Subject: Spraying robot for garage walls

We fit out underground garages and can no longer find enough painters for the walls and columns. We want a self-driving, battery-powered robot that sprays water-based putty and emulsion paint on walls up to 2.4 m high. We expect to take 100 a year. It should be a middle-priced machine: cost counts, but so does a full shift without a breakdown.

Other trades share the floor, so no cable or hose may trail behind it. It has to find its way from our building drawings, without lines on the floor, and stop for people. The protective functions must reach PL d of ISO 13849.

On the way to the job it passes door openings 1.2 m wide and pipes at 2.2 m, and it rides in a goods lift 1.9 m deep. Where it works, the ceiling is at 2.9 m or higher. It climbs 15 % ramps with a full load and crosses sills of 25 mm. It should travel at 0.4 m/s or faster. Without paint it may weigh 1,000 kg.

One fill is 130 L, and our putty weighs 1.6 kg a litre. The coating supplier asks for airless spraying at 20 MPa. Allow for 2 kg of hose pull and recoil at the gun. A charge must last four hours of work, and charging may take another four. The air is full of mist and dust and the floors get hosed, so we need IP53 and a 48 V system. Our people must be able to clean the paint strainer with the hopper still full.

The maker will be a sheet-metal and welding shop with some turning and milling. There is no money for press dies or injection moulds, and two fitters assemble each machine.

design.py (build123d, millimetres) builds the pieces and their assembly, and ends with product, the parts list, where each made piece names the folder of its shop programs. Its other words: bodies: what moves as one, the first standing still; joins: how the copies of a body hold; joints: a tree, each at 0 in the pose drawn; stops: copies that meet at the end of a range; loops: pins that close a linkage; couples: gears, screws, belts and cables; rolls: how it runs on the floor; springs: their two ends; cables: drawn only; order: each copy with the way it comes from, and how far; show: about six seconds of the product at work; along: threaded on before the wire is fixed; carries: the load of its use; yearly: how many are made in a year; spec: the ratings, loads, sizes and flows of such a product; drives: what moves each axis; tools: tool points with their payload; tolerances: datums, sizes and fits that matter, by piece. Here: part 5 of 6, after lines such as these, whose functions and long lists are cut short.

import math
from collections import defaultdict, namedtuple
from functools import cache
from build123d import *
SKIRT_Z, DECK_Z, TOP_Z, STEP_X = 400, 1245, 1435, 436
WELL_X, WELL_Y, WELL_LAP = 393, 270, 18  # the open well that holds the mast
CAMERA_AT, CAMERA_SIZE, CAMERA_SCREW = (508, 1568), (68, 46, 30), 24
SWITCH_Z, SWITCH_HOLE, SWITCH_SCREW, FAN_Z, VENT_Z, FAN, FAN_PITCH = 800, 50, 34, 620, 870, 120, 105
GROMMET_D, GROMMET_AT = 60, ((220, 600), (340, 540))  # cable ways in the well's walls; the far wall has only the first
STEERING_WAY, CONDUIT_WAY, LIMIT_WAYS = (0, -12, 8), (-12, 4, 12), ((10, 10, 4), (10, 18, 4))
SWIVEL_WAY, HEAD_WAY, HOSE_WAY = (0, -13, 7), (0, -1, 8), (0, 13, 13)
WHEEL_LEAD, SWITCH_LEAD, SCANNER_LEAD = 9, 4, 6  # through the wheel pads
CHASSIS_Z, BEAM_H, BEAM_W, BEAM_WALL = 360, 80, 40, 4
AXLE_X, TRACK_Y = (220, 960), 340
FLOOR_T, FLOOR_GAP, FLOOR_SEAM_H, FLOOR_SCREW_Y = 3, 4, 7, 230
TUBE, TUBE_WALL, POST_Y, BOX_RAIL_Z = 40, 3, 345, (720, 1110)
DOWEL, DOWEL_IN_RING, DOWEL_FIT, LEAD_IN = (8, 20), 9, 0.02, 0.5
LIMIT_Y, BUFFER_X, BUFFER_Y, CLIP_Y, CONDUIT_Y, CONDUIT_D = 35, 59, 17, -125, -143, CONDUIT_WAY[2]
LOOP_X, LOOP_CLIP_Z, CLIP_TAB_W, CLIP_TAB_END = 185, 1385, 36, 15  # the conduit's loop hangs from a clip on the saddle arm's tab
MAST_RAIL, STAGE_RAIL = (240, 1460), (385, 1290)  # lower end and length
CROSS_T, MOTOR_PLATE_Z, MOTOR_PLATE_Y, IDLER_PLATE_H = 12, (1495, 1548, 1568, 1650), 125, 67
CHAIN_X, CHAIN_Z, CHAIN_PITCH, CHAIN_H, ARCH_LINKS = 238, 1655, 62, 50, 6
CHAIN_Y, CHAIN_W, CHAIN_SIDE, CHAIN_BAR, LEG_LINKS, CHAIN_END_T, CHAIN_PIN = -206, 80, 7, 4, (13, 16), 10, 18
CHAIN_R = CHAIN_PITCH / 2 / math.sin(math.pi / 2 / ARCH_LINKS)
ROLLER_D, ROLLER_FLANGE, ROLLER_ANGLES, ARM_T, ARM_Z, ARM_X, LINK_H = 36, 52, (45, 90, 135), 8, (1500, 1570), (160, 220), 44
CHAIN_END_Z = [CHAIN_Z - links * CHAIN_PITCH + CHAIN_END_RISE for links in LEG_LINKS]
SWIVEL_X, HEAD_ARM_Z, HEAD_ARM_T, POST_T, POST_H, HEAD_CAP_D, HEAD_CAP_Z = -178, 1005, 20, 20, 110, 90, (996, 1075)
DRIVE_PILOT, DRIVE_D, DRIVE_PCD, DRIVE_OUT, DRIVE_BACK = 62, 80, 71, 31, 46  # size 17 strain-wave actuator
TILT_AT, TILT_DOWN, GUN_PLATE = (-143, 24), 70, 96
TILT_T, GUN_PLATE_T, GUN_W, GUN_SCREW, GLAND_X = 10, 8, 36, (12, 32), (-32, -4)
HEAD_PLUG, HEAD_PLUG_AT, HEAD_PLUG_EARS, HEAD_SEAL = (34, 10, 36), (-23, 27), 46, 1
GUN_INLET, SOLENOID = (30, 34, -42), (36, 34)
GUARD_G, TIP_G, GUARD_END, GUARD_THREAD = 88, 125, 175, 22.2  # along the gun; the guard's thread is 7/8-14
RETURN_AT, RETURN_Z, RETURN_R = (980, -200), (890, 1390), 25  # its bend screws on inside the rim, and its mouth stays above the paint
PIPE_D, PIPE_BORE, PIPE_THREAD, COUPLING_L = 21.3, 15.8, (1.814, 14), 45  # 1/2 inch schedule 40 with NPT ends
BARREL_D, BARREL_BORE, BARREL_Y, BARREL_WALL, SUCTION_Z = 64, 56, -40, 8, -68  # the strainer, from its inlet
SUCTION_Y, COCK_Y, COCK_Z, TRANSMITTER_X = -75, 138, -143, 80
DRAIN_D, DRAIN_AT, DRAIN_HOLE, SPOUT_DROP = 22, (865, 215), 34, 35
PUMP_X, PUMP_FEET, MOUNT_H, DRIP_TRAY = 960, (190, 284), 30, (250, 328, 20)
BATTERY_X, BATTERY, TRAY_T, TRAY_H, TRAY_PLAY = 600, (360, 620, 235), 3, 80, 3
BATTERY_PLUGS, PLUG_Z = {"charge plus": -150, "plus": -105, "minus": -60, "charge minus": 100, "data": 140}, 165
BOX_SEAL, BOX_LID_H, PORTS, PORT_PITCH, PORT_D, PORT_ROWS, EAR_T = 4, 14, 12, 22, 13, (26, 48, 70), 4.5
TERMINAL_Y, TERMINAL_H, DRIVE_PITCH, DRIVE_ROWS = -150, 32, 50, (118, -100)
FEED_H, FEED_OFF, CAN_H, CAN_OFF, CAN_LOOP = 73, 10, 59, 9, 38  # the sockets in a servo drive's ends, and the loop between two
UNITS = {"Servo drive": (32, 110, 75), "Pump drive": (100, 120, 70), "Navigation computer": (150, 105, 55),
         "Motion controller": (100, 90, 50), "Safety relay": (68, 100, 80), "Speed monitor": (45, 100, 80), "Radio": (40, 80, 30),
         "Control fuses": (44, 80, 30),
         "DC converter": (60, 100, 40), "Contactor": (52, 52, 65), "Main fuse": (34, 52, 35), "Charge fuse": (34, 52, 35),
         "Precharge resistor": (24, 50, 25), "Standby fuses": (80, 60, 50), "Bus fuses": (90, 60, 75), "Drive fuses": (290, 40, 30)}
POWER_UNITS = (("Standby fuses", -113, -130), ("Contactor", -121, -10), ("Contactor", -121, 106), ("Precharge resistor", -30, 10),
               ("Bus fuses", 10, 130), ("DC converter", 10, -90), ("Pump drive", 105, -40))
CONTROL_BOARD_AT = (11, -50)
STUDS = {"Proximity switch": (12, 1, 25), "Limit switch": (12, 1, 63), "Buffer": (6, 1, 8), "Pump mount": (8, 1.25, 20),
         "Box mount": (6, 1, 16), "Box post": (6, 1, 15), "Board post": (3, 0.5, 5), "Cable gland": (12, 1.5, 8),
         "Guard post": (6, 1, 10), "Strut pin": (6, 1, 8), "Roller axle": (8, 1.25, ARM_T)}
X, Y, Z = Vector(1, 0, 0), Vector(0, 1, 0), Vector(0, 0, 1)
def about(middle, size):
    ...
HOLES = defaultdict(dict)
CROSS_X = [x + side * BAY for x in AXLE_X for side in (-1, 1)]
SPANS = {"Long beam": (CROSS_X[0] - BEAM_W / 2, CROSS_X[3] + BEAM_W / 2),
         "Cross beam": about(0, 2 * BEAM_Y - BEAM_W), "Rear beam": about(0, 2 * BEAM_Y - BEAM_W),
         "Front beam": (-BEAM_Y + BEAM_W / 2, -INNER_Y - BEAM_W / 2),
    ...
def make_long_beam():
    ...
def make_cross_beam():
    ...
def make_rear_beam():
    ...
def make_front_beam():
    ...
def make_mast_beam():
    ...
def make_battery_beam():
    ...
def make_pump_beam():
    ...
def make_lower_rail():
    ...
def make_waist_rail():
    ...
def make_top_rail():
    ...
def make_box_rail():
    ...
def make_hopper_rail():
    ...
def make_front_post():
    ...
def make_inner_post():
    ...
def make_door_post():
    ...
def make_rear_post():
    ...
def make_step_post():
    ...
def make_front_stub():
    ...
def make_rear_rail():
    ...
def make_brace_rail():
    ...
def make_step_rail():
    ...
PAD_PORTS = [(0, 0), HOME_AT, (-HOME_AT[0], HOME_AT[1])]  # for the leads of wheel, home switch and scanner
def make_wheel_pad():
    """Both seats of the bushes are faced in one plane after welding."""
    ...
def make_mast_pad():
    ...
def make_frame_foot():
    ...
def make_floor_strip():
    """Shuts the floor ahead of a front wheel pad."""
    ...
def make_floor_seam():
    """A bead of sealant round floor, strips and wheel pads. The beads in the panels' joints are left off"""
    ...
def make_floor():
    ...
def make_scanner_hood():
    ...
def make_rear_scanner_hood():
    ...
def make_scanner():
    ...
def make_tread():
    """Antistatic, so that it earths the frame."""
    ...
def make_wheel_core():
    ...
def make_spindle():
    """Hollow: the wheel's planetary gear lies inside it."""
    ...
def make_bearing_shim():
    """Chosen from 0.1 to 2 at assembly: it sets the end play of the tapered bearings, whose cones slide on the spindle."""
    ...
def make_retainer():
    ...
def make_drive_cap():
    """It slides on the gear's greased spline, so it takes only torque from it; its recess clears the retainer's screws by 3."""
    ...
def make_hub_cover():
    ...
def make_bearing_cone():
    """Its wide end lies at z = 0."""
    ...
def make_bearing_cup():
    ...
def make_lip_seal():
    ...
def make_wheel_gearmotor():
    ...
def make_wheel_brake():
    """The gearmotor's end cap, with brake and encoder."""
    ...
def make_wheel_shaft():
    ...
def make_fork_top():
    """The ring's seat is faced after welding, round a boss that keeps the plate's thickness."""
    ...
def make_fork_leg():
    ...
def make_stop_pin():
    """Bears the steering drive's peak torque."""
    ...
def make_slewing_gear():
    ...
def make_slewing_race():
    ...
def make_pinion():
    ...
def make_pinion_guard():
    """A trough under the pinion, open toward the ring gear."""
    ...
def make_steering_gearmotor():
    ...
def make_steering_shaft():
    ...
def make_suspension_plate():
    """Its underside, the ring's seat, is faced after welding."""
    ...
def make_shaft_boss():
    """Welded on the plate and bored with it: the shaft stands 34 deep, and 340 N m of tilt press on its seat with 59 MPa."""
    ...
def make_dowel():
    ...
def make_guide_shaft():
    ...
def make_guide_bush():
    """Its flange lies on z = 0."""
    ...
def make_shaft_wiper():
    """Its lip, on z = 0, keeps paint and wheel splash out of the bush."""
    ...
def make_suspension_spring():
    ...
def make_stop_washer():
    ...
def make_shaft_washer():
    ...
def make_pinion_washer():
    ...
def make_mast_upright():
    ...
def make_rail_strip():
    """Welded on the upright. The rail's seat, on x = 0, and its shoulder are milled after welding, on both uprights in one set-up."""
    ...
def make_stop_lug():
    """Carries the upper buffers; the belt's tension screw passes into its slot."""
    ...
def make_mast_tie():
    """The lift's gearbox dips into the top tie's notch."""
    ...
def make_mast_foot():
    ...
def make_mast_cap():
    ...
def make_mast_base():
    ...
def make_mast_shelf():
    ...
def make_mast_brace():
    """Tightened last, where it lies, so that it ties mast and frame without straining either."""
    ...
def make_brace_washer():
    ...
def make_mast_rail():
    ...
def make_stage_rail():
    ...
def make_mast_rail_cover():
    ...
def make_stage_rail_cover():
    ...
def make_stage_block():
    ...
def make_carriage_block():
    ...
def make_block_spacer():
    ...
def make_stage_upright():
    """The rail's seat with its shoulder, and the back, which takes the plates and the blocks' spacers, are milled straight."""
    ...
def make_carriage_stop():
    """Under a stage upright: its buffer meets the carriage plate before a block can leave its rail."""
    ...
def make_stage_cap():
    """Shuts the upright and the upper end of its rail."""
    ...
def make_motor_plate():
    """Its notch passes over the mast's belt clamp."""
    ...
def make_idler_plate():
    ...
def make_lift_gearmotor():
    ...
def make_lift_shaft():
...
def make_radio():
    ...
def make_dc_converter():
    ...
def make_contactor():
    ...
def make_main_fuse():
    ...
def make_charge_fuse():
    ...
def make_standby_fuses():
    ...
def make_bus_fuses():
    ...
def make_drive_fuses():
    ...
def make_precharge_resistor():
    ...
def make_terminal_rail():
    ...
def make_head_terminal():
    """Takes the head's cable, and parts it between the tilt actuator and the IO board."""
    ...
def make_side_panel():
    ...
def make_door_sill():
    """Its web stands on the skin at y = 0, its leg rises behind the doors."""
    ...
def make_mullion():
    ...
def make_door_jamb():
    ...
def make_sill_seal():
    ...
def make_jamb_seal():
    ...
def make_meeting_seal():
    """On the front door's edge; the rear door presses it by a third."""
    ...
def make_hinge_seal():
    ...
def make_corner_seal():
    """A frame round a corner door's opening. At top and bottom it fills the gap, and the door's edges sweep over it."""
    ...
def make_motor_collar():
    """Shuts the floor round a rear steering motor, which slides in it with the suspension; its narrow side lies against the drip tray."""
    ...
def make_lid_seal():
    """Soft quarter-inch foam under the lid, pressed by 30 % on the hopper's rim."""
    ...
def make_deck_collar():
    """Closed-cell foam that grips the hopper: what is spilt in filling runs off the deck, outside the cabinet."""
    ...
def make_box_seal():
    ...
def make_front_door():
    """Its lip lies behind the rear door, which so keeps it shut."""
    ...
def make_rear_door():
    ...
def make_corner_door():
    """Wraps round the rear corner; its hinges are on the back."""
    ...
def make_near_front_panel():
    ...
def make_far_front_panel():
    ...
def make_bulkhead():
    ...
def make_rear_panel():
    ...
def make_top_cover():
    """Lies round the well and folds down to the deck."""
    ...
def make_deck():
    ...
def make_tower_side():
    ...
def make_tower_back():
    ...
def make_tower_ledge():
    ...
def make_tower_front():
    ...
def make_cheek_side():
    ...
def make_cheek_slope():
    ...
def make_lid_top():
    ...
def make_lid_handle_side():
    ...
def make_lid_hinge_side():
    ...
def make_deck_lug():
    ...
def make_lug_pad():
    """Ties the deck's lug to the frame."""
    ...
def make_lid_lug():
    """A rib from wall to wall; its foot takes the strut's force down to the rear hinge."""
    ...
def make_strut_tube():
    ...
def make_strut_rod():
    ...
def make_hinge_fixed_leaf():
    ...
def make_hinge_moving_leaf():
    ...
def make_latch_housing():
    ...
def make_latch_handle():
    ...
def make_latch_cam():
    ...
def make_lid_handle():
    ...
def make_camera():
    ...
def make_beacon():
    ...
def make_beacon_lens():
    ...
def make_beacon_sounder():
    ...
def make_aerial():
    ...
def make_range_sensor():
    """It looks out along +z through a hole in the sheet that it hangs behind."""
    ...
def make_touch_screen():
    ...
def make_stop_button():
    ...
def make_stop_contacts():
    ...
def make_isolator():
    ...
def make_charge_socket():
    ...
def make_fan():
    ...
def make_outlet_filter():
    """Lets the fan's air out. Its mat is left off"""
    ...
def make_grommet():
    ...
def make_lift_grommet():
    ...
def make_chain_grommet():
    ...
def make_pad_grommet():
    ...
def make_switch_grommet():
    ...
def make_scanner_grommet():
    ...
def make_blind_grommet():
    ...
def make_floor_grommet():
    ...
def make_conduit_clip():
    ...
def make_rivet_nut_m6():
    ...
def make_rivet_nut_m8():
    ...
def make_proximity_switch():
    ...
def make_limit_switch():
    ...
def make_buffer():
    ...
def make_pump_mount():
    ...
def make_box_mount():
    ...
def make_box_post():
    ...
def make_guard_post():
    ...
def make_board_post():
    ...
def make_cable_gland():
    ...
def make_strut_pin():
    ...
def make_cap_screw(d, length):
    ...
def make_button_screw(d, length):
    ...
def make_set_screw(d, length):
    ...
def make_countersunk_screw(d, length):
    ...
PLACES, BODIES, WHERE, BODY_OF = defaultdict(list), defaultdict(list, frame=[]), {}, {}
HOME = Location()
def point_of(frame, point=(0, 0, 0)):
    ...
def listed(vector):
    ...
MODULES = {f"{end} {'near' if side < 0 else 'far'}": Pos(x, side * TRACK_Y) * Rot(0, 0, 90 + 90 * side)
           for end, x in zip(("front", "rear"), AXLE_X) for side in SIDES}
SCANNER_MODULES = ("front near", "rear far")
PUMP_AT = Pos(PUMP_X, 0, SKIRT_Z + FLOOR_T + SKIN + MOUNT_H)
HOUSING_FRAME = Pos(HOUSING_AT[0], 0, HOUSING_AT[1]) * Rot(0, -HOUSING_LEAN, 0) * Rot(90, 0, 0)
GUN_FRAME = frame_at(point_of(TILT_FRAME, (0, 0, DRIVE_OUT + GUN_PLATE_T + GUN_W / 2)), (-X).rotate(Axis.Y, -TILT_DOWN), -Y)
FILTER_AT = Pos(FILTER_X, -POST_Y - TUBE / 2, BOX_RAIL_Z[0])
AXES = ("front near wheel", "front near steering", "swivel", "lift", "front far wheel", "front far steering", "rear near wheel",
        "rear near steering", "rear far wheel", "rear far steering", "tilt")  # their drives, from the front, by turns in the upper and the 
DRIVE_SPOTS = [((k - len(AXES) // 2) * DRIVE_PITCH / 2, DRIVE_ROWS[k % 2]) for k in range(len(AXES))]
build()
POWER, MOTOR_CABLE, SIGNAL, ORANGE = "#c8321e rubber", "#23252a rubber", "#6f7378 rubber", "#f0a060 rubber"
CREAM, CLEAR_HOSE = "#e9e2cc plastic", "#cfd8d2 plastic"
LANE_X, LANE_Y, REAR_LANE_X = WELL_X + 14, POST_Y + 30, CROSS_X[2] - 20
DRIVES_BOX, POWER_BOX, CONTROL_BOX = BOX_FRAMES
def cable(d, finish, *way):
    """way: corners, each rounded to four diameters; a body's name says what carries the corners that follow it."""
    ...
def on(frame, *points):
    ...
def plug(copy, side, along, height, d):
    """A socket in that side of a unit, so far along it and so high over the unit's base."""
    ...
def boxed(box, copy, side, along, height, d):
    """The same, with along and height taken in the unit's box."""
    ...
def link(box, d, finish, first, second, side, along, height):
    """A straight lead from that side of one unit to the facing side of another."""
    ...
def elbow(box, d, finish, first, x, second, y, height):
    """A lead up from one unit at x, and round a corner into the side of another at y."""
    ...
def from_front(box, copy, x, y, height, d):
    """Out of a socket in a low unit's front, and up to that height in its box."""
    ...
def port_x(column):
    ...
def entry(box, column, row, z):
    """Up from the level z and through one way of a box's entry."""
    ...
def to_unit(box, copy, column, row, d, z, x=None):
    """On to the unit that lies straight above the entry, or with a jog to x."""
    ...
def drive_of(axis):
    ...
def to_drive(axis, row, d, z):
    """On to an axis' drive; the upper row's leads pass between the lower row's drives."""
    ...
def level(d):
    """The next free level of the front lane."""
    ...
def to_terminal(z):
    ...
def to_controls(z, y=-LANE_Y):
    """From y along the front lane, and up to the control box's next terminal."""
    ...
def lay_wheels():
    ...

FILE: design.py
def lay_power():
    """35 mm2 for the battery and the servo bus; 16 mm2 for the charger and for each of the pump's phases."""
    ends = {name: point_of(WHERE["Battery-1"], (x, -BATTERY[1] / 2 - 14, PLUG_Z)) for name, x in BATTERY_PLUGS.items()}
    studs, pins = (on(WHERE[copy], (-12, 0, -depth), (12, 0, -depth)) for copy, depth in (("Isolator-1", 48), ("Charge socket-1", 44)))
    # They rise behind the battery, inside the box rail, to the rear panel
    to_isolator = [(815, -285, 660), (815, -285, SWITCH_Z), studs[1] - X * 60, studs[1]]
    to_socket = [[(x, -308, 660), (x, -308, z), (x + 170, -150, z), (x + 170, pin.Y, pin.Z), pin] for x, z, pin in zip((842, 828), (762, 774), pins)]
    for name, fuse, d, way in (("plus", "Main fuse-1", 11, to_isolator), ("charge plus", "Charge fuse-1", 9, to_socket[1])):
        feed, out = plug(fuse, -Y, 0, 22, d), plug(fuse, Y, 0, 22, d)
        cable(d, POWER, ends[name], ends[name] - Y * 62, (ends[name].X, feed.Y, feed.Z), feed)
        cable(d, POWER, out, (way[0][0], out.Y, out.Z), *way)
    start = ends["charge minus"]
    cable(9, MOTOR_CABLE, start, start - Y * 36, (to_socket[0][0][0], start.Y - 36, start.Z), *to_socket[0])
    cable(11, POWER, studs[0], studs[0] - X * 60, (940, -305, SWITCH_Z), (940, -305, 655), (780, -LANE_Y - 5, 650),
          *to_unit(POWER_BOX, "Standby fuses-1", 0, 1, 11, 645))
    start, way = ends["minus"], to_unit(POWER_BOX, "Bus fuses-1", 5, 2, 11, ends["minus"].Z)
    cable(11, MOTOR_CABLE, start, (start.X, way[0][1], start.Z), *way)
    for finish, column, other, z in ((POWER, 6, PORTS - 1, 482), (MOTOR_CABLE, 7, 0, 468)):
        cable(11, finish, *to_unit(POWER_BOX, "Bus fuses-1", column, 2, 11, z)[::-1],
              *to_unit(DRIVES_BOX, "Drive fuses-1", other, 0, 11, z, math.copysign(127, port_x(other))))
    for x, d, column, row in ((-84, 6, 9, 0), (-69, 9, 9, 1), (-53, 9, 10, 1), (-37, 9, 11, 1)):  # the rotor's sensors, and three phases
        start = point_of(PUMP_AT, (x, -50, 194))
        cable(d, MOTOR_CABLE, start, start - Y * 260, *to_unit(POWER_BOX, "Pump drive-1", column, row, d, start.Z))
    screw = CROSS_X[2], -FLOOR_SCREW_Y
    cable(4, "#8fb41e rubber", *on(PUMP_AT, (-113, -100, 5), (screw[0] - PUMP_X, -100, 5)), (*screw, 440), (*screw, SKIRT_Z + FLOOR_T + 3))  # earth

    # 24 V, in 2.5 mm2, passes over the control box's terminals straight to its fuses
    z = level(8)
    cable(8, POWER, *to_unit(POWER_BOX, "DC converter-1", 6, 0, 8, z)[::-1], (LANE_X, -LANE_Y, z), (LANE_X, LANE_Y, z), entry(CONTROL_BOX, 9, 2, z)[0],
          *from_front(CONTROL_BOX, "Control fuses-1", port_x(9), -45, PORT_ROWS[2], 8)[::-1])
    # To its terminals: the pump's and the servos' logic supply, CAN and safe torque off, two wheels' encoders, the contactors' coils,
    # and the battery's CAN
    for box, copy, column in ((POWER_BOX, "Pump drive-1", 10), (DRIVES_BOX, drive_of(AXES[1]), 1)):
        z = level(6)
        cable(6, SIGNAL, *to_unit(box, copy, column, 0, 6, z)[::-1], *to_controls(z))
    for name in SCANNER_MODULES:
        z = level(5)
        cable(5, SIGNAL, *to_drive(f"{name} wheel", 2, 5, z)[::-1], *to_controls(z))
    z, end = level(6), boxed(POWER_BOX, "Contactor-1", X, POWER_UNITS[1][2], PORT_ROWS[2] - 10, 6)
    cable(6, SIGNAL, end, *on(POWER_BOX, (port_x(3), POWER_UNITS[1][2], PORT_ROWS[2] - 10), (port_x(3), -160, PORT_ROWS[2])),
          entry(POWER_BOX, 3, 2, z)[0], *to_controls(z))
    z, start = level(5), ends["data"]
    cable(5, SIGNAL, start, start - Y * 22, (start.X, start.Y - 22, z), *to_controls(z))


def through_chain(way, y):
    """From that way of the well's rear grommet, over the rollers at y, and out between the last links."""
    x, z, side = GROMMET_AT[1][0] + way[0], GROMMET_AT[1][1] + way[1], 1 / math.cos(math.pi / 8)
    arch = [(CHAIN_X + (CHAIN_R - 2) * side * math.cos(a), y, CHAIN_Z + (CHAIN_R - 2) * side * math.sin(a)) for a in (math.pi * k / 8 for k in (1, 3, 5, 7))]
    rear, front, low = CHAIN_X + CHAIN_R - 2, CHAIN_X - CHAIN_R + 2, CHAIN_END_Z[0] + 62
    return [(x, -WELL_Y - 40, z), (x, y, z), (rear, y, CHAIN_END_Z[1] - 40), "stage", *arch, "carriage", (front, y, low), (front - 100, y, low)]


def lay_lift():
    x, z = GROMMET_AT[0]
    for k, (switch, (u, v, d)) in enumerate(zip(PLACES["Limit switch"], LIMIT_WAYS)):
        tail, height = point_of(switch, (0, 0, 18)), z + v
        cable(d, SIGNAL, tail, tail + X * 40, (tail.X + 40, tail.Y, height), (x + 40, tail.Y, height), (x + u, -WELL_Y + 40, height),
              (x + u, -LANE_Y, height), *to_drive("lift", 2 * k, d, height))
    # The lift motor's conduit hangs in a loop beside the chain, between a clip on the stage and one on the frame
    plug_, y, clip = point_of(WHERE["Lift gearmotor-1"], (-49, 25, 200)), CONDUIT_Y, WELL_X - CONDUIT_D / 2 - 2
    (u, v, _), held = CONDUIT_WAY, Vector(LOOP_X, -MOTOR_PLATE_Y - ARM_T - CONDUIT_D / 2 - 2, LOOP_CLIP_Z)
    cable(CONDUIT_D, CREAM, "stage", plug_, plug_ + X * 45, (335, -110, 1520), held + Z * 35, (held.X, held.Y, 820),
          "frame", (280, y, 820), (280, y, 1290),
          (clip, y, 1290), (clip, y, z + 100), (x + u, y, z + 100), (x + u, y - 20, z + v), (x + u, -LANE_Y + 20, z + v),
          *to_drive("lift", 1, CONDUIT_D, z + v))
    top, side = HEAD_ARM_Z + HEAD_ARM_T + 10, CHAIN_X - CHAIN_R - 98
    way, d = through_chain(SWIVEL_WAY, CHAIN_Y + 18), SWIVEL_WAY[2]
    cable(d, MOTOR_CABLE, *to_drive("swivel", 1, d, way[0][2])[::-1], (way[0][0], -LANE_Y - 30, way[0][2]), *way,
          (side, CHAIN_Y + 18, top), (-85, -150, top), (-85, 0, top), (SWIVEL_X + DRIVE_D / 2, 0, top))
    # The tilt's lead joins the switched 24 V and the CAN line on the control box's terminals; one cable takes all three to the head
    z = level(7)
    cable(7, MOTOR_CABLE, *to_drive("tilt", 1, 7, z)[::-1], *to_controls(z))
    way, d, (tilt_x, gun_x), (outlet, feed) = through_chain(HEAD_WAY, CHAIN_Y + 2), HEAD_WAY[2], GLAND_X, about(HEAD_PLUG_AT[1], HEAD_PLUG[1])
    z = level(d)
    cable(d, ORANGE, *to_controls(z, way[0][1])[::-1], *way, (side, CHAIN_Y + 2, 1060), (-120, -70, 1140), (SWIVEL_X, 0, 1120),
          "head", point_of(HOUSING_FRAME, (HEAD_PLUG_AT[0], feed, 0)))
    cable(4, SIGNAL, "head", *on(HOUSING_FRAME, (-25, outlet, -10), (-25, 14, -10)))
    cable(5, MOTOR_CABLE, "head", *on(HOUSING_FRAME, (tilt_x, outlet, 0), (tilt_x, -108, 0), (TILT_AT[0], -80, -70),
                                      (TILT_AT[0], TILT_AT[1] - DRIVE_D / 2, -70)))
    cable(5, MOTOR_CABLE, "head", *on(HOUSING_FRAME, (gun_x, -38, -8), (gun_x, -54, 0), (gun_x, -115, 0), (-95, -115, 70)),
          "gun", *on(GUN_FRAME, (65, 0, -54), (SOLENOID[0] / 2, 0, -54)))


def lay_hoses():
    strainer = WHERE["Suction strainer-1"]
    outlet, inlet = point_of(strainer, (0, SUCTION_Y, SUCTION_Z)), point_of(PUMP_AT, (80, -55, 42))
    cable(30, CLEAR_HOSE, outlet, (outlet.X, -235, outlet.Z), (1062, -235, outlet.Z), (inlet.X, -235, inlet.Z), inlet)
    cock, spout = point_of(strainer, (0, COCK_Y, COCK_Z)), point_of(WHERE["Drain spout-1"], (-30, 0, -SPOUT_DROP))
    cable(DRAIN_D, CLEAR_HOSE, cock, cock - Z * 40, (*DRAIN_AT, 450), (*DRAIN_AT, spout.Z), (DRAIN_AT[0], 0, spout.Z), spout)
    cable(16, ORANGE, *on(PUMP_AT, (80, -50, 155), (80, -110, 155), (50, -220, 130)), *on(FILTER_AT, (-22, -55, -170), (-22, -55, -104)))
    port, foot = point_of(FILTER_AT, (22, -20, -104)), Vector(*RETURN_AT, RETURN_Z[0] - COUPLING_L)
    # The return is a 1/2 inch pressure hose for 25 MPa
    cable(20, ORANGE, port, port - Z * 90, (port.X, foot.Y, port.Z - 90), (port.X, foot.Y, 690), foot - Z * 40, foot)
    way = through_chain(HOSE_WAY, CHAIN_Y - 18)
    x, _, z = way[0]
    cable(HOSE_WAY[2], ORANGE, *on(FILTER_AT, (22, -55, -104), (22, -55, z - BOX_RAIL_Z[0])), (950, -465, z), (x, -465, z), *way[1:],
          (CHAIN_X - CHAIN_R - 98, CHAIN_Y - 18, 1050), (-100, -130, 1165), (-245, -115, 1150),
          "gun", *on(GUN_FRAME, Vector(GUN_INLET) + X * 75, GUN_INLET))


def from_scanner(k, z):
    """Under the chassis' beam, and up through the spare port of the wheel pad beside it."""
    start, at, low = PLACES["Scanner"][k].position, MODULES[SCANNER_MODULES[k]], CHASSIS_Z - BEAM_H / 2 - 20
    return [start, (start.X, start.Y, low), *on(at, (-102, -104, low), (-102, -104, 355), (*PAD_PORTS[2], 372), (*PAD_PORTS[2], z))]


def lay_sensors():
    near, far = (point_of(at, (0, 0, -34)) for at in PLACES["Range sensor"][:2])
    z = level(SCANNER_LEAD)
    cable(SCANNER_LEAD, SIGNAL, *from_scanner(0, z), (AXLE_X[0], -LANE_Y - 12, z), *to_controls(z, -LANE_Y - 12))
    z = level(5)
    cable(5, SIGNAL, near, near + X * 40, (near.X + 40, -LANE_Y - 12, z), *to_controls(z, -LANE_Y - 12))
    for tail in ((-78, -20, -45), (-93, -55, -68)):  # pressure sensor and dump valve
        z, start = level(5), point_of(FILTER_AT, tail)
        cable(5, SIGNAL, start, start - X * 30, (start.X - 30, -LANE_Y - 12, z), *to_controls(z, -LANE_Y - 12))
    # The tower's leads come down before the hopper
    tails = [on(at, (0, 0, 0), (0, 0, -40)) for at in PLACES["Camera"]] + [on(PLACES["Range sensor"][2], (0, 0, -34), (0, 0, -80))]
    tails += [on(WHERE[copy], (0, 0, 0), (0, 0, -60)) for copy in ("Beacon-1", "Aerial-1")]
    for tail, bend in sorted(tails, key=lambda points: points[1].Y):
        cable(5, SIGNAL, tail, bend, (CAMERA_AT[0], bend.Y, 1400), (CAMERA_AT[0], bend.Y, 1180), (LANE_X, bend.Y, 900), *to_controls(level(5), bend.Y))
    # The rear leads run forward inside the far box rail, above the battery
    first, second = on(WHERE["Stop contacts-2"], (0, -19, -32)) + on(WHERE["Stop contacts-3"], (-8, -19, -32))
    cable(5, SIGNAL, first, first - Z * 90, second - Z * 90, second)
    scanner = from_scanner(1, 640)
    tails = [on(WHERE["Suction strainer-1"], (TRANSMITTER_X, 0, SUCTION_Z), (110, 0, SUCTION_Z), (110, 0, 30)),
             on(WHERE["Touch screen-1"], (0, -64, -16), (0, -90, -16), (60, -130, -60)),
             on(WHERE["Fan-1"], (FAN / 2, -45, 12), (FAN / 2 + 60, -45, 12)),
             on(WHERE["Stop contacts-3"], (8, -19, -32), (8, -120, -32), (50, -200, -70)),
             [*scanner, scanner[-1] - Y * 100]]
    for k, (tail, d) in enumerate(zip(tails, (5, 5, 5, 5, SCANNER_LEAD))):
        y, z = 280 + 8 * k, 760 + 8 * k
        cable(d, SIGNAL, *tail, (tail[-1].X, y, z), (LANE_X, y, z), *to_controls(level(d), y))
    for k, tail in enumerate(([far, far + X * 40], on(WHERE["Stop contacts-1"], (0, -19, -32), (0, -60, -32), (0, -90, -90)))):
        cable(5, SIGNAL, *tail, (tail[-1].X, 462 + 8 * k, 660 - 8 * k), (330, 462 + 8 * k, 660 - 8 * k), *to_terminal(660 - 8 * k))


def lay_boxes():
    low, middle, _ = PORT_ROWS
    # Each drive has its own fuse; the logic supply, CAN and safe torque off loop from drive to drive
    for k, (axis, (x, y)) in enumerate(zip(AXES, DRIVE_SPOTS)):
        side, feed_x = (Y, x) if k % 2 else (-Y, x + FEED_OFF)
        cable(6, POWER, *from_front(DRIVES_BOX, "Drive fuses-1", feed_x, sum(DRIVE_ROWS) / 2 - side.Y * FEED_OFF, FEED_H, 6),
              boxed(DRIVES_BOX, drive_of(axis), side, feed_x, FEED_H, 6))
        out, top = boxed(DRIVES_BOX, drive_of(axis), Y, x + CAN_OFF, CAN_H, 5), y + UNITS["Servo drive"][1] / 2 + CAN_LOOP
        if k + 2 < len(AXES):
            into = x + DRIVE_PITCH - CAN_OFF
            cable(5, SIGNAL, out, *on(DRIVES_BOX, (x + CAN_OFF, top, CAN_H), (into, top, CAN_H)), boxed(DRIVES_BOX, drive_of(AXES[k + 2]), Y, into, CAN_H, 5))
        elif k % 2:  # from the lower row to the upper
            into = DRIVE_SPOTS[-1][0] - CAN_OFF
            cable(5, SIGNAL, out, *on(DRIVES_BOX, (x + CAN_OFF, top, CAN_H), (into, top + 30, CAN_H)), boxed(DRIVES_BOX, drive_of(AXES[-1]), -Y, into, CAN_H, 5))
    standby, first, second, resistor, bus, converter, pump = ("Standby fuses-1", "Contactor-1", "Contactor-2", "Precharge resistor-1", "Bus fuses-1",
                                                              "DC converter-1", "Pump drive-1")
    for lead in ((11, POWER, standby, first, Y, -121, middle), (11, POWER, first, second, Y, -121, middle), (11, POWER, second, bus, X, 118, middle),
                 (4, POWER, resistor, bus, Y, -25, low), (5, POWER, standby, converter, X, -125, low), (5, MOTOR_CABLE, converter, bus, Y, 10, low),
                 (4, SIGNAL, first, second, Y, -105, low)):
        link(POWER_BOX, *lead)
    for lead in ((9, POWER, pump, 118, bus, 118, middle), (9, MOTOR_CABLE, pump, 142, bus, 142, middle), (4, POWER, standby, -82, resistor, 0, low),
                 (4, SIGNAL, resistor, -36, second, 90, low)):
        elbow(POWER_BOX, *lead)
    rail_y, (board_x, board_y) = TERMINAL_Y + TERMINAL_H / 2, CONTROL_BOARD_AT
    for copy, columns, heights in (("Safety relay-1", (0, 1), (low, middle)), ("Speed monitor-1", (2, 3), (low, middle)),
                                   ("Navigation computer-1", (4, 5), (middle,)), ("Control fuses-1", (9, 10), (low,)),
                                   ("Motion controller-1", (10, 11), (middle,)), ("Radio-1", (11,), (low,))):
        for x, height in ((port_x(column), height) for column in columns for height in heights):
            cable(8, SIGNAL, point_of(CONTROL_BOX, (x, rail_y, height)), boxed(CONTROL_BOX, copy, -Y, x, height, 8))
    link(CONTROL_BOX, 5, SIGNAL, "Navigation computer-1", "Motion controller-1", X, 125, low)
    link(CONTROL_BOX, 5, SIGNAL, "Radio-1", "Motion controller-1", Y, 140, low)
    for x in (-25, -3, 25):  # the IO board's outputs and inputs, then its supply and CAN
        cable(4, SIGNAL, *on(CONTROL_BOX, (board_x + x, rail_y, 24), (board_x + x, board_y - 28, 24)))
    cable(4, SIGNAL, boxed(CONTROL_BOX, "Motion controller-1", -Y, 75, 38, 4),
          *on(CONTROL_BOX, (75, 40, 38), (board_x - 25, 40, 38), (board_x - 25, 10, 24), (board_x - 25, board_y + 28, 24)))


for lay in (lay_wheels, lay_power, lay_lift, lay_hoses, lay_sensors, lay_boxes):
    lay()


if __name__ == "__main__":
    assembly = Compound(children=[
        *[at * make_long_beam() for at in PLACES["Long beam"]],  # Long beam
        *[at * make_cross_beam() for at in PLACES["Cross beam"]],  # Cross beam
        PLACES["Rear beam"][0] * make_rear_beam(),  # Rear beam-1
        *[at * make_mast_beam() for at in PLACES["Mast beam"]],  # Mast beam
        *[at * make_battery_beam() for at in PLACES["Battery beam"]],  # Battery beam
        *[at * make_pump_beam() for at in PLACES["Pump beam"]],  # Pump beam
        *[at * make_front_beam() for at in PLACES["Front beam"]],  # Front beam
        *[at * make_mast_pad() for at in PLACES["Mast pad"]],  # Mast pad
        *[at * make_floor_strip() for at in PLACES["Floor strip"]],  # Floor strip
        *[at * make_wheel_pad() for at in PLACES["Wheel pad"]],  # Wheel pad
        *[at * make_suspension_plate() for at in PLACES["Suspension plate"]],  # Suspension plate
        *[at * make_shaft_boss() for at in PLACES["Shaft boss"]],  # Shaft boss
        *[at * make_guide_shaft() for at in PLACES["Guide shaft"]],  # Guide shaft
        *[at * make_slewing_race() for at in PLACES["Slewing race"]],  # Slewing race
        *[at * make_slewing_gear() for at in PLACES["Slewing gear"]],  # Slewing gear
        *[at * make_dowel() for at in PLACES["Dowel"]],  # Dowel
        *[at * make_steering_gearmotor() for at in PLACES["Steering gearmotor"]],  # Steering gearmotor
        *[at * make_steering_shaft() for at in PLACES["Steering shaft"]],  # Steering shaft
        *[at * make_pinion() for at in PLACES["Pinion"]],  # Pinion
        *[at * make_pinion_washer() for at in PLACES["Pinion washer"]],  # Pinion washer
        *[at * make_proximity_switch() for at in PLACES["Proximity switch"]],  # Proximity switch
        *[at * make_fork_top() for at in PLACES["Fork top"]],  # Fork top
        *[at * make_fork_leg() for at in PLACES["Fork leg"]],  # Fork leg
        *[at * make_stop_pin() for at in PLACES["Stop pin"]],  # Stop pin
        *[at * make_spindle() for at in PLACES["Spindle"]],  # Spindle
        *[at * make_wheel_core() for at in PLACES["Wheel core"]],  # Wheel core
        *[at * make_tread() for at in PLACES["Tread"]],  # Tread
        *[at * make_bearing_cone() for at in PLACES["Bearing cone"]],  # Bearing cone
        *[at * make_bearing_cup() for at in PLACES["Bearing cup"]],  # Bearing cup
        *[at * make_lip_seal() for at in PLACES["Lip seal"]],  # Lip seal
        *[at * make_wheel_gearmotor() for at in PLACES["Wheel gearmotor"]],  # Wheel gearmotor
        *[at * make_wheel_brake() for at in PLACES["Wheel brake"]],  # Wheel brake
        *[at * make_wheel_shaft() for at in PLACES["Wheel shaft"]],  # Wheel shaft
        *[at * make_bearing_shim() for at in PLACES["Bearing shim"]],  # Bearing shim
        *[at * make_retainer() for at in PLACES["Retainer"]],  # Retainer
        *[at * make_drive_cap() for at in PLACES["Drive cap"]],  # Drive cap
        *[at * make_hub_cover() for at in PLACES["Hub cover"]],  # Hub cover
        *[at * make_pinion_guard() for at in PLACES["Pinion guard"]],  # Pinion guard
        *[at * make_suspension_spring() for at in PLACES["Suspension spring"]],  # Suspension spring
        *[at * make_pad_grommet() for at in PLACES["Pad grommet"]],  # Pad grommet
        *[at * make_switch_grommet() for at in PLACES["Switch grommet"]],  # Switch grommet
        *[at * make_scanner_grommet() for at in PLACES["Scanner grommet"]],  # Scanner grommet
        *[at * make_blind_grommet() for at in PLACES["Blind grommet"]],  # Blind grommet
        *[at * make_guide_bush() for at in PLACES["Guide bush"]],  # Guide bush
        *[at * make_shaft_wiper() for at in PLACES["Shaft wiper"]],  # Shaft wiper
        *[at * make_stop_washer() for at in PLACES["Stop washer"]],  # Stop washer
        PLACES["Floor"][0] * make_floor(),  # Floor-1
        *[at * make_rivet_nut_m6() for at in PLACES["Rivet nut M6"]],  # Rivet nut M6
        PLACES["Floor grommet"][0] * make_floor_grommet(),  # Floor grommet-1
        *[at * make_motor_collar() for at in PLACES["Motor collar"]],  # Motor collar
        PLACES["Drip tray"][0] * make_drip_tray(),  # Drip tray-1
        *[at * make_drip_tray_end() for at in PLACES["Drip tray end"]],  # Drip tray end
        PLACES["Battery tray"][0] * make_battery_tray(),  # Battery tray-1
        *[at * make_roller_track() for at in PLACES["Roller track"]],  # Roller track
        *[at * make_rivet_nut_m8() for at in PLACES["Rivet nut M8"]],  # Rivet nut M8
        *[at * make_pump_mount() for at in PLACES["Pump mount"]],  # Pump mount
        *[at * make_battery_keeper() for at in PLACES["Battery keeper"]],  # Battery keeper
        PLACES["Main fuse"][0] * make_main_fuse(),  # Main fuse-1
        PLACES["Charge fuse"][0] * make_charge_fuse(),  # Charge fuse-1
        PLACES["Paint pump"][0] * make_paint_pump(),  # Paint pump-1
        PLACES["Drain spout"][0] * make_drain_spout(),  # Drain spout-1
        *[at * make_lower_rail() for at in PLACES["Lower rail"]],  # Lower rail
        *[at * make_rear_rail() for at in PLACES["Rear rail"]],  # Rear rail
        *[at * make_frame_foot() for at in PLACES["Frame foot"]],  # Frame foot
        *[at * make_front_stub() for at in PLACES["Front stub"]],  # Front stub
        *[at * make_front_post() for at in PLACES["Front post"]],  # Front post
        *[at * make_door_post() for at in PLACES["Door post"]],  # Door post
        *[at * make_inner_post() for at in PLACES["Inner post"]],  # Inner post
        *[at * make_rear_post() for at in PLACES["Rear post"]],  # Rear post
        *[at * make_box_rail() for at in PLACES["Box rail"]],  # Box rail
        *[at * make_hopper_rail() for at in PLACES["Hopper rail"]],  # Hopper rail
        *[at * make_waist_rail() for at in PLACES["Waist rail"]],  # Waist rail
        *[at * make_step_post() for at in PLACES["Step post"]],  # Step post
        *[at * make_top_rail() for at in PLACES["Top rail"]],  # Top rail
        *[at * make_door_jamb() for at in PLACES["Door jamb"]],  # Door jamb
        PLACES["Brace rail"][0] * make_brace_rail(),  # Brace rail-1
        PLACES["Step rail"][0] * make_step_rail(),  # Step rail-1
        PLACES["Scanner hood"][0] * make_scanner_hood(),  # Scanner hood-1
        PLACES["Rear scanner hood"][0] * make_rear_scanner_hood(),  # Rear scanner hood-1
        *[at * make_scanner() for at in PLACES["Scanner"]],  # Scanner
        PLACES["Bulkhead"][0] * make_bulkhead(),  # Bulkhead-1
        PLACES["Near front panel"][0] * make_near_front_panel(),  # Near front panel-1
        PLACES["Far front panel"][0] * make_far_front_panel(),  # Far front panel-1
        *[at * make_chain_end() for at in PLACES["Chain end"]],  # Chain end
        *[at * make_range_sensor() for at in PLACES["Range sensor"]],  # Range sensor
        PLACES["Grommet"][0] * make_grommet(),  # Grommet-1
        PLACES["Lift grommet"][0] * make_lift_grommet(),  # Lift grommet-1
        PLACES["Chain grommet"][0] * make_chain_grommet(),  # Chain grommet-1
        PLACES["Floor seam"][0] * make_floor_seam(),  # Floor seam-1
        *[at * make_stop_button() for at in PLACES["Stop button"]],  # Stop button
        *[at * make_stop_contacts() for at in PLACES["Stop contacts"]],  # Stop contacts
        PLACES["Mast foot"][0] * make_mast_foot(),  # Mast foot-1
        *[at * make_mast_upright() for at in PLACES["Mast upright"]],  # Mast upright
        *[at * make_mast_tie() for at in PLACES["Mast tie"]],  # Mast tie
        PLACES["Mast base"][0] * make_mast_base(),  # Mast base-1
        PLACES["Mast shelf"][0] * make_mast_shelf(),  # Mast shelf-1
        *[at * make_mast_cap() for at in PLACES["Mast cap"]],  # Mast cap
        *[at * make_rail_strip() for at in PLACES["Rail strip"]],  # Rail strip
        PLACES["Stop lug"][0] * make_stop_lug(),  # Stop lug-1
        *[at * make_buffer() for at in PLACES["Buffer"]],  # Buffer
        *[at * make_mast_rail() for at in PLACES["Mast rail"]],  # Mast rail
        *[at * make_mast_rail_cover() for at in PLACES["Mast rail cover"]],  # Mast rail cover
        *[at * make_limit_switch() for at in PLACES["Limit switch"]],  # Limit switch
        *[at * make_stage_block() for at in PLACES["Stage block"]],  # Stage block
        *[at * make_block_spacer() for at in PLACES["Block spacer"]],  # Block spacer
        *[at * make_stage_upright() for at in PLACES["Stage upright"]],  # Stage upright
        PLACES["Motor plate"][0] * make_motor_plate(),  # Motor plate-1
        PLACES["Idler plate"][0] * make_idler_plate(),  # Idler plate-1
        *[at * make_stage_rail() for at in PLACES["Stage rail"]],  # Stage rail
        *[at * make_stage_rail_cover() for at in PLACES["Stage rail cover"]],  # Stage rail cover
        *[at * make_carriage_stop() for at in PLACES["Carriage stop"]],  # Carriage stop
        PLACES["Lift gearmotor"][0] * make_lift_gearmotor(),  # Lift gearmotor-1
        PLACES["Lift shaft"][0] * make_lift_shaft(),  # Lift shaft-1
        PLACES["Idler axle"][0] * make_idler_axle(),  # Idler axle-1
        PLACES["Idler pulley"][0] * make_idler_pulley(),  # Idler pulley-1
        *[at * make_idler_inner_ring() for at in PLACES["Idler inner ring"]],  # Idler inner ring
        *[at * make_idler_outer_ring() for at in PLACES["Idler outer ring"]],  # Idler outer ring
        PLACES["Idler spacer"][0] * make_idler_spacer(),  # Idler spacer-1
        PLACES["Drive pulley"][0] * make_drive_pulley(),  # Drive pulley-1
        PLACES["Lift belt"][0] * make_lift_belt(),  # Lift belt-1
        PLACES["Mast clamp"][0] * make_mast_clamp(),  # Mast clamp-1
        *[at * make_clamp_plate() for at in PLACES["Clamp plate"]],  # Clamp plate
        PLACES["Carriage clamp"][0] * make_carriage_clamp(),  # Carriage clamp-1
        *[at * make_shaft_washer() for at in PLACES["Shaft washer"]],  # Shaft washer
        *[at * make_guard_post() for at in PLACES["Guard post"]],  # Guard post
        PLACES["Belt guard"][0] * make_belt_guard(),  # Belt guard-1
        PLACES["Saddle arm"][0] * make_saddle_arm(),  # Saddle arm-1
        *[at * make_roller_axle() for at in PLACES["Roller axle"]],  # Roller axle
        *[at * make_chain_roller() for at in PLACES["Chain roller"]],  # Chain roller
        *[at * make_carriage_block() for at in PLACES["Carriage block"]],  # Carriage block
        *[at * make_stage_cap() for at in PLACES["Stage cap"]],  # Stage cap
        PLACES["Carriage plate"][0] * make_carriage_plate(),  # Carriage plate-1
        PLACES["Head post"][0] * make_head_post(),  # Head post-1
        PLACES["Mast brace"][0] * make_mast_brace(),  # Mast brace-1
        *[at * make_brace_washer() for at in PLACES["Brace washer"]],  # Brace washer
        *[at * make_conduit_clip() for at in PLACES["Conduit clip"]],  # Conduit clip
        PLACES["Chain arm"][0] * make_chain_arm(),  # Chain arm-1

        PLACES["Cable chain"][0] * make_cable_chain(),  # Cable chain-1
        PLACES["Head arm"][0] * make_head_arm(),  # Head arm-1
        *[at * make_head_actuator() for at in PLACES["Head actuator"]],  # Head actuator
        *[at * make_actuator_output() for at in PLACES["Actuator output"]],  # Actuator output
        PLACES["Swivel cap"][0] * make_swivel_cap(),  # Swivel cap-1
        PLACES["Cap grommet"][0] * make_cap_grommet(),  # Cap grommet-1
        PLACES["Head housing"][0] * make_head_housing(),  # Head housing-1
        *[at * make_cable_gland() for at in PLACES["Cable gland"]],  # Cable gland
        *[at * make_board_post() for at in PLACES["Board post"]],  # Board post
        *[at * make_io_board() for at in PLACES["IO board"]],  # IO board
        PLACES["Head terminal"][0] * make_head_terminal(),  # Head terminal-1
        PLACES["Head seal"][0] * make_head_seal(),  # Head seal-1
        PLACES["Head cover"][0] * make_head_cover(),  # Head cover-1
        PLACES["Tilt bracket"][0] * make_tilt_bracket(),  # Tilt bracket-1
        PLACES["Gun plate"][0] * make_gun_plate(),  # Gun plate-1
        PLACES["Spray gun"][0] * make_spray_gun(),  # Spray gun-1
        PLACES["Tip guard"][0] * make_tip_guard(),  # Tip guard-1
        PLACES["Spray tip"][0] * make_spray_tip(),  # Spray tip-1
        PLACES["Hopper trough"][0] * make_hopper_trough(),  # Hopper trough-1
        PLACES["Hopper back"][0] * make_hopper_back(),  # Hopper back-1
        PLACES["Outlet ferrule"][0] * make_outlet_ferrule(),  # Outlet ferrule-1
        *[at * make_hopper_lug() for at in PLACES["Hopper lug"]],  # Hopper lug
        PLACES["Hopper baffle"][0] * make_hopper_baffle(),  # Hopper baffle-1
        PLACES["Hopper front"][0] * make_hopper_front(),  # Hopper front-1
        PLACES["Hopper rim"][0] * make_hopper_rim(),  # Hopper rim-1
        PLACES["Return pipe"][0] * make_return_pipe(),  # Return pipe-1
        PLACES["Return coupling"][0] * make_return_coupling(),  # Return coupling-1
        PLACES["Return elbow"][0] * make_return_elbow(),  # Return elbow-1
        PLACES["Ferrule gasket"][0] * make_ferrule_gasket(),  # Ferrule gasket-1
        PLACES["Outlet valve"][0] * make_outlet_valve(),  # Outlet valve-1
        PLACES["Valve lever"][0] * make_valve_lever(),  # Valve lever-1
        *[at * make_ferrule_clamp() for at in PLACES["Ferrule clamp"]],  # Ferrule clamp
        PLACES["Suction strainer"][0] * make_suction_strainer(),  # Suction strainer-1
        PLACES["Strainer screen"][0] * make_strainer_screen(),  # Strainer screen-1
        PLACES["Strainer cap"][0] * make_strainer_cap(),  # Strainer cap-1
        PLACES["Filter manifold"][0] * make_filter_manifold(),  # Filter manifold-1
        *[at * make_box_mount() for at in PLACES["Box mount"]],  # Box mount
        *[at * make_box_tray() for at in PLACES["Box tray"]],  # Box tray
        *[at * make_box_top() for at in PLACES["Box top"]],  # Box top
        *[at * make_box_bottom() for at in PLACES["Box bottom"]],  # Box bottom
        *[at * make_entry_seal() for at in PLACES["Entry seal"]],  # Entry seal
        PLACES["Drive plate"][0] * make_drive_plate(),  # Drive plate-1
        *[at * make_servo_drive() for at in PLACES["Servo drive"]],  # Servo drive
        PLACES["Drive fuses"][0] * make_drive_fuses(),  # Drive fuses-1
        *[at * make_heat_sink() for at in PLACES["Heat sink"]],  # Heat sink
        *[at * make_box_post() for at in PLACES["Box post"]],  # Box post
        *[at * make_box_lid() for at in PLACES["Box lid"]],  # Box lid
        *[at * make_box_seal() for at in PLACES["Box seal"]],  # Box seal
        PLACES["Power plate"][0] * make_power_plate(),  # Power plate-1
        PLACES["Standby fuses"][0] * make_standby_fuses(),  # Standby fuses-1
        *[at * make_contactor() for at in PLACES["Contactor"]],  # Contactor
        PLACES["Precharge resistor"][0] * make_precharge_resistor(),  # Precharge resistor-1
        PLACES["Bus fuses"][0] * make_bus_fuses(),  # Bus fuses-1
        PLACES["DC converter"][0] * make_dc_converter(),  # DC converter-1
        PLACES["Pump drive"][0] * make_pump_drive(),  # Pump drive-1
        PLACES["Control plate"][0] * make_control_plate(),  # Control plate-1
        PLACES["Navigation computer"][0] * make_navigation_computer(),  # Navigation computer-1
        PLACES["Motion controller"][0] * make_motion_controller(),  # Motion controller-1
        PLACES["Safety relay"][0] * make_safety_relay(),  # Safety relay-1
        PLACES["Speed monitor"][0] * make_speed_monitor(),  # Speed monitor-1
        PLACES["Control fuses"][0] * make_control_fuses(),  # Control fuses-1
        PLACES["Radio"][0] * make_radio(),  # Radio-1
        PLACES["Terminal rail"][0] * make_terminal_rail(),  # Terminal rail-1
        PLACES["Top cover"][0] * make_top_cover(),  # Top cover-1
        PLACES["Deck"][0] * make_deck(),  # Deck-1
        PLACES["Tower back"][0] * make_tower_back(),  # Tower back-1
        *[at * make_tower_side() for at in PLACES["Tower side"]],  # Tower side
        PLACES["Tower ledge"][0] * make_tower_ledge(),  # Tower ledge-1
        PLACES["Tower front"][0] * make_tower_front(),  # Tower front-1
        PLACES["Deck lug"][0] * make_deck_lug(),  # Deck lug-1
        PLACES["Lug pad"][0] * make_lug_pad(),  # Lug pad-1
        *[at * make_cheek_slope() for at in PLACES["Cheek slope"]],  # Cheek slope
        *[at * make_cheek_side() for at in PLACES["Cheek side"]],  # Cheek side
        *[at * make_camera() for at in PLACES["Camera"]],  # Camera
        PLACES["Beacon"][0] * make_beacon(),  # Beacon-1
        PLACES["Beacon lens"][0] * make_beacon_lens(),  # Beacon lens-1
        PLACES["Beacon sounder"][0] * make_beacon_sounder(),  # Beacon sounder-1
        PLACES["Aerial"][0] * make_aerial(),  # Aerial-1
        PLACES["Deck collar"][0] * make_deck_collar(),  # Deck collar-1
        PLACES["Lid top"][0] * make_lid_top(),  # Lid top-1
        PLACES["Lid handle side"][0] * make_lid_handle_side(),  # Lid handle side-1
        PLACES["Lid hinge side"][0] * make_lid_hinge_side(),  # Lid hinge side-1
        PLACES["Lid lug"][0] * make_lid_lug(),  # Lid lug-1
        PLACES["Lid seal"][0] * make_lid_seal(),  # Lid seal-1
        PLACES["Breather"][0] * make_breather(),  # Breather-1
        PLACES["Breather nut"][0] * make_breather_nut(),  # Breather nut-1
        *[at * make_lid_handle() for at in PLACES["Lid handle"]],  # Lid handle
        *[at * make_hinge_fixed_leaf() for at in PLACES["Hinge fixed leaf"]],  # Hinge fixed leaf
        *[at * make_hinge_moving_leaf() for at in PLACES["Hinge moving leaf"]],  # Hinge moving leaf
        PLACES["Strut tube"][0] * make_strut_tube(),  # Strut tube-1
        PLACES["Strut rod"][0] * make_strut_rod(),  # Strut rod-1
        *[at * make_strut_pin() for at in PLACES["Strut pin"]],  # Strut pin
        PLACES["Rear panel"][0] * make_rear_panel(),  # Rear panel-1
        *[at * make_jamb_seal() for at in PLACES["Jamb seal"]],  # Jamb seal
        *[at * make_corner_seal() for at in PLACES["Corner seal"]],  # Corner seal
        *[at * make_corner_door() for at in PLACES["Corner door"]],  # Corner door
        *[at * make_latch_housing() for at in PLACES["Latch housing"]],  # Latch housing
        *[at * make_latch_handle() for at in PLACES["Latch handle"]],  # Latch handle
        *[at * make_latch_cam() for at in PLACES["Latch cam"]],  # Latch cam
        PLACES["Isolator"][0] * make_isolator(),  # Isolator-1
        PLACES["Charge socket"][0] * make_charge_socket(),  # Charge socket-1
        PLACES["Touch screen"][0] * make_touch_screen(),  # Touch screen-1
        PLACES["Fan"][0] * make_fan(),  # Fan-1
        PLACES["Outlet filter"][0] * make_outlet_filter(),  # Outlet filter-1
        PLACES["Battery"][0] * make_battery(),  # Battery-1
        *[at * make_side_panel() for at in PLACES["Side panel"]],  # Side panel
        *[at * make_door_sill() for at in PLACES["Door sill"]],  # Door sill
        *[at * make_mullion() for at in PLACES["Mullion"]],  # Mullion
        *[at * make_sill_seal() for at in PLACES["Sill seal"]],  # Sill seal
        *[at * make_hinge_seal() for at in PLACES["Hinge seal"]],  # Hinge seal
        *[at * make_meeting_seal() for at in PLACES["Meeting seal"]],  # Meeting seal
        *[at * make_front_door() for at in PLACES["Front door"]],  # Front door
        *[at * make_rear_door() for at in PLACES["Rear door"]],  # Rear door
        *[at * make_button_screw(4, 8) for at in PLACES["Button screw M4x8"]],  # Button screw M4x8
        *[at * make_button_screw(4, 10) for at in PLACES["Button screw M4x10"]],  # Button screw M4x10
        *[at * make_button_screw(5, 8) for at in PLACES["Button screw M5x8, thread lock"]],  # Button screw M5x8, thread lock
        *[at * make_button_screw(5, 10) for at in PLACES["Button screw M5x10"]],  # Button screw M5x10
        *[at * make_button_screw(6, 10) for at in PLACES["Button screw M6x10"]],  # Button screw M6x10
        *[at * make_button_screw(6, 16) for at in PLACES["Button screw M6x16"]],  # Button screw M6x16
        *[at * make_cap_screw(3, 6) for at in PLACES["Cap screw M3x6"]],  # Cap screw M3x6
        *[at * make_cap_screw(4, 10) for at in PLACES["Cap screw M4x10"]],  # Cap screw M4x10
        *[at * make_cap_screw(4, 12) for at in PLACES["Cap screw M4x12"]],  # Cap screw M4x12
        *[at * make_cap_screw(4, 50) for at in PLACES["Cap screw M4x50"]],  # Cap screw M4x50
        *[at * make_cap_screw(5, 16) for at in PLACES["Cap screw M5x16, thread lock"]],  # Cap screw M5x16, thread lock
        *[at * make_cap_screw(5, 20) for at in PLACES["Cap screw M5x20, thread lock"]],  # Cap screw M5x20, thread lock
        *[at * make_cap_screw(5, 25) for at in PLACES["Cap screw M5x25, thread lock"]],  # Cap screw M5x25, thread lock
        *[at * make_cap_screw(5, 30) for at in PLACES["Cap screw M5x30, thread lock"]],  # Cap screw M5x30, thread lock
        *[at * make_cap_screw(6, 12) for at in PLACES["Cap screw M6x12"]],  # Cap screw M6x12
        *[at * make_cap_screw(6, 16) for at in PLACES["Cap screw M6x16, thread lock"]],  # Cap screw M6x16, thread lock
        *[at * make_cap_screw(6, 20) for at in PLACES["Cap screw M6x20, thread lock"]],  # Cap screw M6x20, thread lock
        *[at * make_cap_screw(6, 25) for at in PLACES["Cap screw M6x25, thread lock"]],  # Cap screw M6x25, thread lock
        *[at * make_cap_screw(6, 30) for at in PLACES["Cap screw M6x30, thread lock"]],  # Cap screw M6x30, thread lock
        *[at * make_cap_screw(6, 45) for at in PLACES["Cap screw M6x45"]],  # Cap screw M6x45
        *[at * make_cap_screw(8, 20) for at in PLACES["Cap screw M8x20"]],  # Cap screw M8x20
        *[at * make_cap_screw(8, 25) for at in PLACES["Cap screw M8x25, thread lock"]],  # Cap screw M8x25, thread lock
        *[at * make_cap_screw(8, 30) for at in PLACES["Cap screw M8x30, thread lock"]],  # Cap screw M8x30, thread lock
        *[at * make_cap_screw(8, 35) for at in PLACES["Cap screw M8x35"]],  # Cap screw M8x35
        *[at * make_cap_screw(10, 20) for at in PLACES["Cap screw M10x20, thread lock"]],  # Cap screw M10x20, thread lock
        *[at * make_cap_screw(12, 25) for at in PLACES["Cap screw M12x25"]],  # Cap screw M12x25
        *[at * make_countersunk_screw(5, 16) for at in PLACES["Countersunk screw M5x16, thread lock"]],  # Countersunk screw M5x16, thread lock
        *[at * make_countersunk_screw(12, 30) for at in PLACES["Countersunk screw M12x30, thread lock"]],  # Countersunk screw M12x30, thread lock
        *[at * make_set_screw(6, 6) for at in PLACES["Set screw M6x6, thread lock"]],  # Set screw M6x6, thread lock
    ])

PINK, GREY, WHITE, BLACK = "#f873b6 paint", "#9b9e9c paint", "#f1f2ee paint", "#2b2d2c paint"
STEEL, SHEET, STAINLESS, ALUMINIUM, FOAM = "mild steel S235", "steel DC01", "stainless steel 304", "aluminium 6061-T6", "foam"


def made(material, finish, *names):
    return {name: {"folder": name.lower().replace(" ", "_"), "material": material, "finish": finish} for name in names}


def tapped(name):
    """The threads of a bought piece: its stud and its tapped holes."""
    threads = [{"male": False, "d": hole.d, "pitch": hole.pitch, "from": listed(hole.at), "to": listed(hole.at + hole.way * hole.depth)}
               for hole in HOLES[name].values() if hole.kind == "thread"]
    if name in STUDS:
        d, pitch, length = STUDS[name]
        threads.append({"male": True, "d": d, "pitch": pitch, "from": [0, 0, 0], "to": [0, 0, -length]})
    return threads


def bought(title, material, *parts, thread=None):
    """parts: the name, finish and grams of each piece of the unit; thread: a list of each one's own threads."""
    pieces = {}
    for k, (name, finish, grams) in enumerate(parts):
        threads = tapped(name) + (thread[k] if thread else [])
        pieces[name] = {"bought": title, "material": material, "finish": finish, **({"grams": grams} if grams else {}),
                        **({"threads": threads} if threads else {})}
    return pieces


def thread(male, d, pitch, z, frame=HOME):
    return {"male": male, "d": d, "pitch": pitch, "from": listed(point_of(frame, Z * z[0])), "to": listed(point_of(frame, Z * z[1]))}


STANDARDS = {"Cap screw": "ISO4762", "Button screw": "ISO7380", "Countersunk screw": "ISO10642", "Set screw": "ISO4026"}

product = {
    "name": "Underground garage wall spraying robot",
    "yearly": 100,
    "pieces": {
        **made(STEEL, GREY, *SPANS, "Wheel pad", "Mast pad", "Frame foot", "Door jamb", "Floor", "Floor strip", "Battery tray", "Battery keeper",
               "Suspension plate", "Shaft boss"),
        **made(STEEL, "#c4c5c0 paint", "Fork top", "Fork leg"),
        **made("structural steel S355", "#c4c5c0 paint", "Stop pin"),
        **made(SHEET, GREY, "Pinion guard"),
        **made(SHEET, WHITE, "Belt guard"),
        **made(STEEL, WHITE, "Mast upright", "Mast tie", "Mast foot", "Mast cap", "Mast base", "Mast shelf", "Mast brace", "Rail strip", "Stop lug",
               "Scanner hood", "Rear scanner hood", "Chain arm", "Saddle arm"),
        **made(STEEL, "zinc steel", "Retainer", "Stop washer", "Shaft washer", "Pinion washer"),
        **made(STEEL, PINK, "Door sill", "Mullion", "Deck lug", "Lug pad", "Lid lug"),
        **made(SHEET, PINK, "Side panel", "Front door", "Rear door", "Corner door", "Near front panel", "Far front panel", "Bulkhead", "Rear panel",
               "Top cover", "Deck", "Tower side", "Tower back", "Tower ledge", "Tower front", "Cheek side", "Cheek slope", "Lid top",
               "Lid handle side", "Lid hinge side"),
        **made(SHEET, "#d0d2cf paint", "Box tray", "Box top", "Box bottom", "Box lid"),
        **made(STAINLESS, "stainless steel", "Hopper trough", "Hopper front", "Hopper back", "Hopper rim", "Hopper baffle", "Hopper lug",
               "Drip tray", "Drip tray end", "Bearing shim"),
        **made("steel C45", "zinc steel", "Spindle", "Drive cap", "Idler axle", "Idler spacer"),
        **made("ductile iron", "#b4b6b2 paint", "Wheel core"),
        **made("rubber NR", "#5a5850 rubber", "Tread"),
        **made("case-hardening steel 16MnCr5", "blackened steel", "Pinion"),
        **made("hardened shaft steel", "chrome", "Guide shaft"),
        **made("spring steel", "#3a5a9c paint", "Suspension spring"),
        **made("aluminium 6063-T6", WHITE, "Stage upright"),
        **made(ALUMINIUM, WHITE, "Motor plate", "Idler plate", "Carriage stop", "Stage cap", "Carriage plate", "Head housing", "Head cover",
               "Tilt bracket", "Gun plate"),
        **made(ALUMINIUM, BLACK, "Head arm", "Head post"),
        **made(ALUMINIUM, "aluminium", "Block spacer", "Mast clamp", "Carriage clamp", "Drive plate", "Power plate", "Control plate"),
        **made("ASA", "#e8558f plastic", "Swivel cap"),
        **made(FOAM, "black foam", "Sill seal", "Jamb seal", "Meeting seal", "Lid seal", "Deck collar", "Motor collar", "Box seal", "Head seal"),
        **made("FR4", "green", "IO board"),
        **bought("wheel gearmotor: 48 V 400 W servo with encoder, 60:1 planetary gearbox and brake, 78 N m at the splined output", "steel",
                 ("Wheel gearmotor", "#c3c6d2 paint", 5200), ("Wheel brake", "#dcd46a paint", 800), ("Wheel shaft", "steel", 0)),
        **bought("steering gearmotor: 48 V 200 W servo with absolute encoder and 30:1 planetary gearbox", "steel",
                 ("Steering gearmotor", "#33363b paint", 2700), ("Steering shaft", "steel", 0)),
        **bought("lift gearmotor: 48 V 750 W servo with multi-turn encoder, 20:1 planetary gearbox and brake, 64 N m at the output", "steel",
                 ("Lift gearmotor", "#30352e paint", 6600), ("Lift shaft", "steel", 0)),
        **bought("rotary actuator: 48 V 100 W servo, size 17 strain wave gear 80:1, crossed roller bearing, absolute encoder and brake, 32 N m at the output", "steel",
                 ("Head actuator", "#e6e7e3 paint", 1350), ("Actuator output", "steel", 250)),
        **bought("sealed four-point slewing ring bearing 110 x 234 x 45, 76 teeth, module 3", "steel",
                 ("Slewing race", "steel", 0), ("Slewing gear", "#e0b47e paint", 0)),
        **bought("tapered roller bearing 32918, 90 x 125 x 23", "steel", ("Bearing cone", "steel", 0), ("Bearing cup", "steel", 0)),
        **bought("shaft seal 100 x 125 x 12", "rubber NBR", ("Lip seal", "black rubber", 0)),
        **bought("end cover 32 x 7", "rubber NBR", ("Hub cover", "black rubber", 0)),
        "Dowel": {"bought": f"ISO2338 {DOWEL[0]}x{DOWEL[1]}"},
        **bought("flanged self-lubricating plain guide bush 30 x 45 x 123", "steel", ("Guide bush", "steel", 0)),
        **bought("rod wiper 30 x 38 x 5", "rubber NBR", ("Shaft wiper", "black rubber", 0)),
        **bought(f"hard-chromed profile rail guide HGH20CA with scrapers and double seals, size 20, {MAST_RAIL[1]} long", "steel",
                 ("Mast rail", "chrome", 0), ("Stage block", "chrome", 300)),
        **bought(f"hard-chromed profile rail guide HGH20CA with scrapers and double seals, size 20, {STAGE_RAIL[1]} long", "steel",
                 ("Stage rail", "chrome", 0), ("Carriage block", "chrome", 300)),
        **bought(f"self-adhesive cover strip for a size 20 rail, {MAST_RAIL[1]} long", STAINLESS, ("Mast rail cover", "stainless steel", 0)),
        **bought(f"self-adhesive cover strip for a size 20 rail, {STAGE_RAIL[1]} long", STAINLESS, ("Stage rail cover", "stainless steel", 0)),
        **bought("toothed pulley 30-8M-30, bore 20 with keyway", ALUMINIUM, ("Drive pulley", "aluminium", 0)),
        **bought("toothed idler pulley 30-8M-30, bored 42", ALUMINIUM, ("Idler pulley", "aluminium", 0)),
        **{name: {"bought": "BEARING 6004"} for name in ("Idler inner ring", "Idler outer ring")},
        **bought("steel-cord toothed belt 2600-8M-30, 8 mm pitch", "rubber", ("Lift belt", "black rubber", 480)),
        **bought("belt clamp plate 8M-30", ALUMINIUM, ("Clamp plate", "aluminium", 0)),
        **bought("cable chain 36 x 66 inside, radius 120, 35 links", "PA6-GF30", ("Cable chain", "#343a30 plastic", 0)),
        **bought("end bracket for a cable chain 80 wide", "PA6-GF30", ("Chain end", "#343a30 plastic", 0)),
        **bought("flanged guide roller 36 for a cable chain 80 wide, on sealed bearings and an M8 stud", "POM", ("Chain roller", "black plastic", 0),
                 ("Roller axle", "zinc steel", 130)),
        **bought("automatic airless spray gun 25 MPa with filter and 24 V 20 W solenoid, spring shut", STAINLESS, ("Spray gun", "#e4e5e1 paint", 1000),
                 thread=[[thread(True, GUARD_THREAD, 1.814, (GUARD_G, GUARD_G + 16))]]),
        **bought("airless tip guard 7/8-14", "PA6-GF30", ("Tip guard", "white plastic", 60),
                 thread=[[thread(False, GUARD_THREAD, 1.814, (GUARD_G + 2, GUARD_G + 16))]]),
        **bought("reversible carbide spray tip 0.53 mm", "PA6-GF30", ("Spray tip", "#d6cc55 plastic", 25)),
        **bought("airless piston pump 4 L/min 20 MPa with 48 V 2.2 kW brushless motor", "steel", ("Paint pump", "#33589c paint", 46000)),
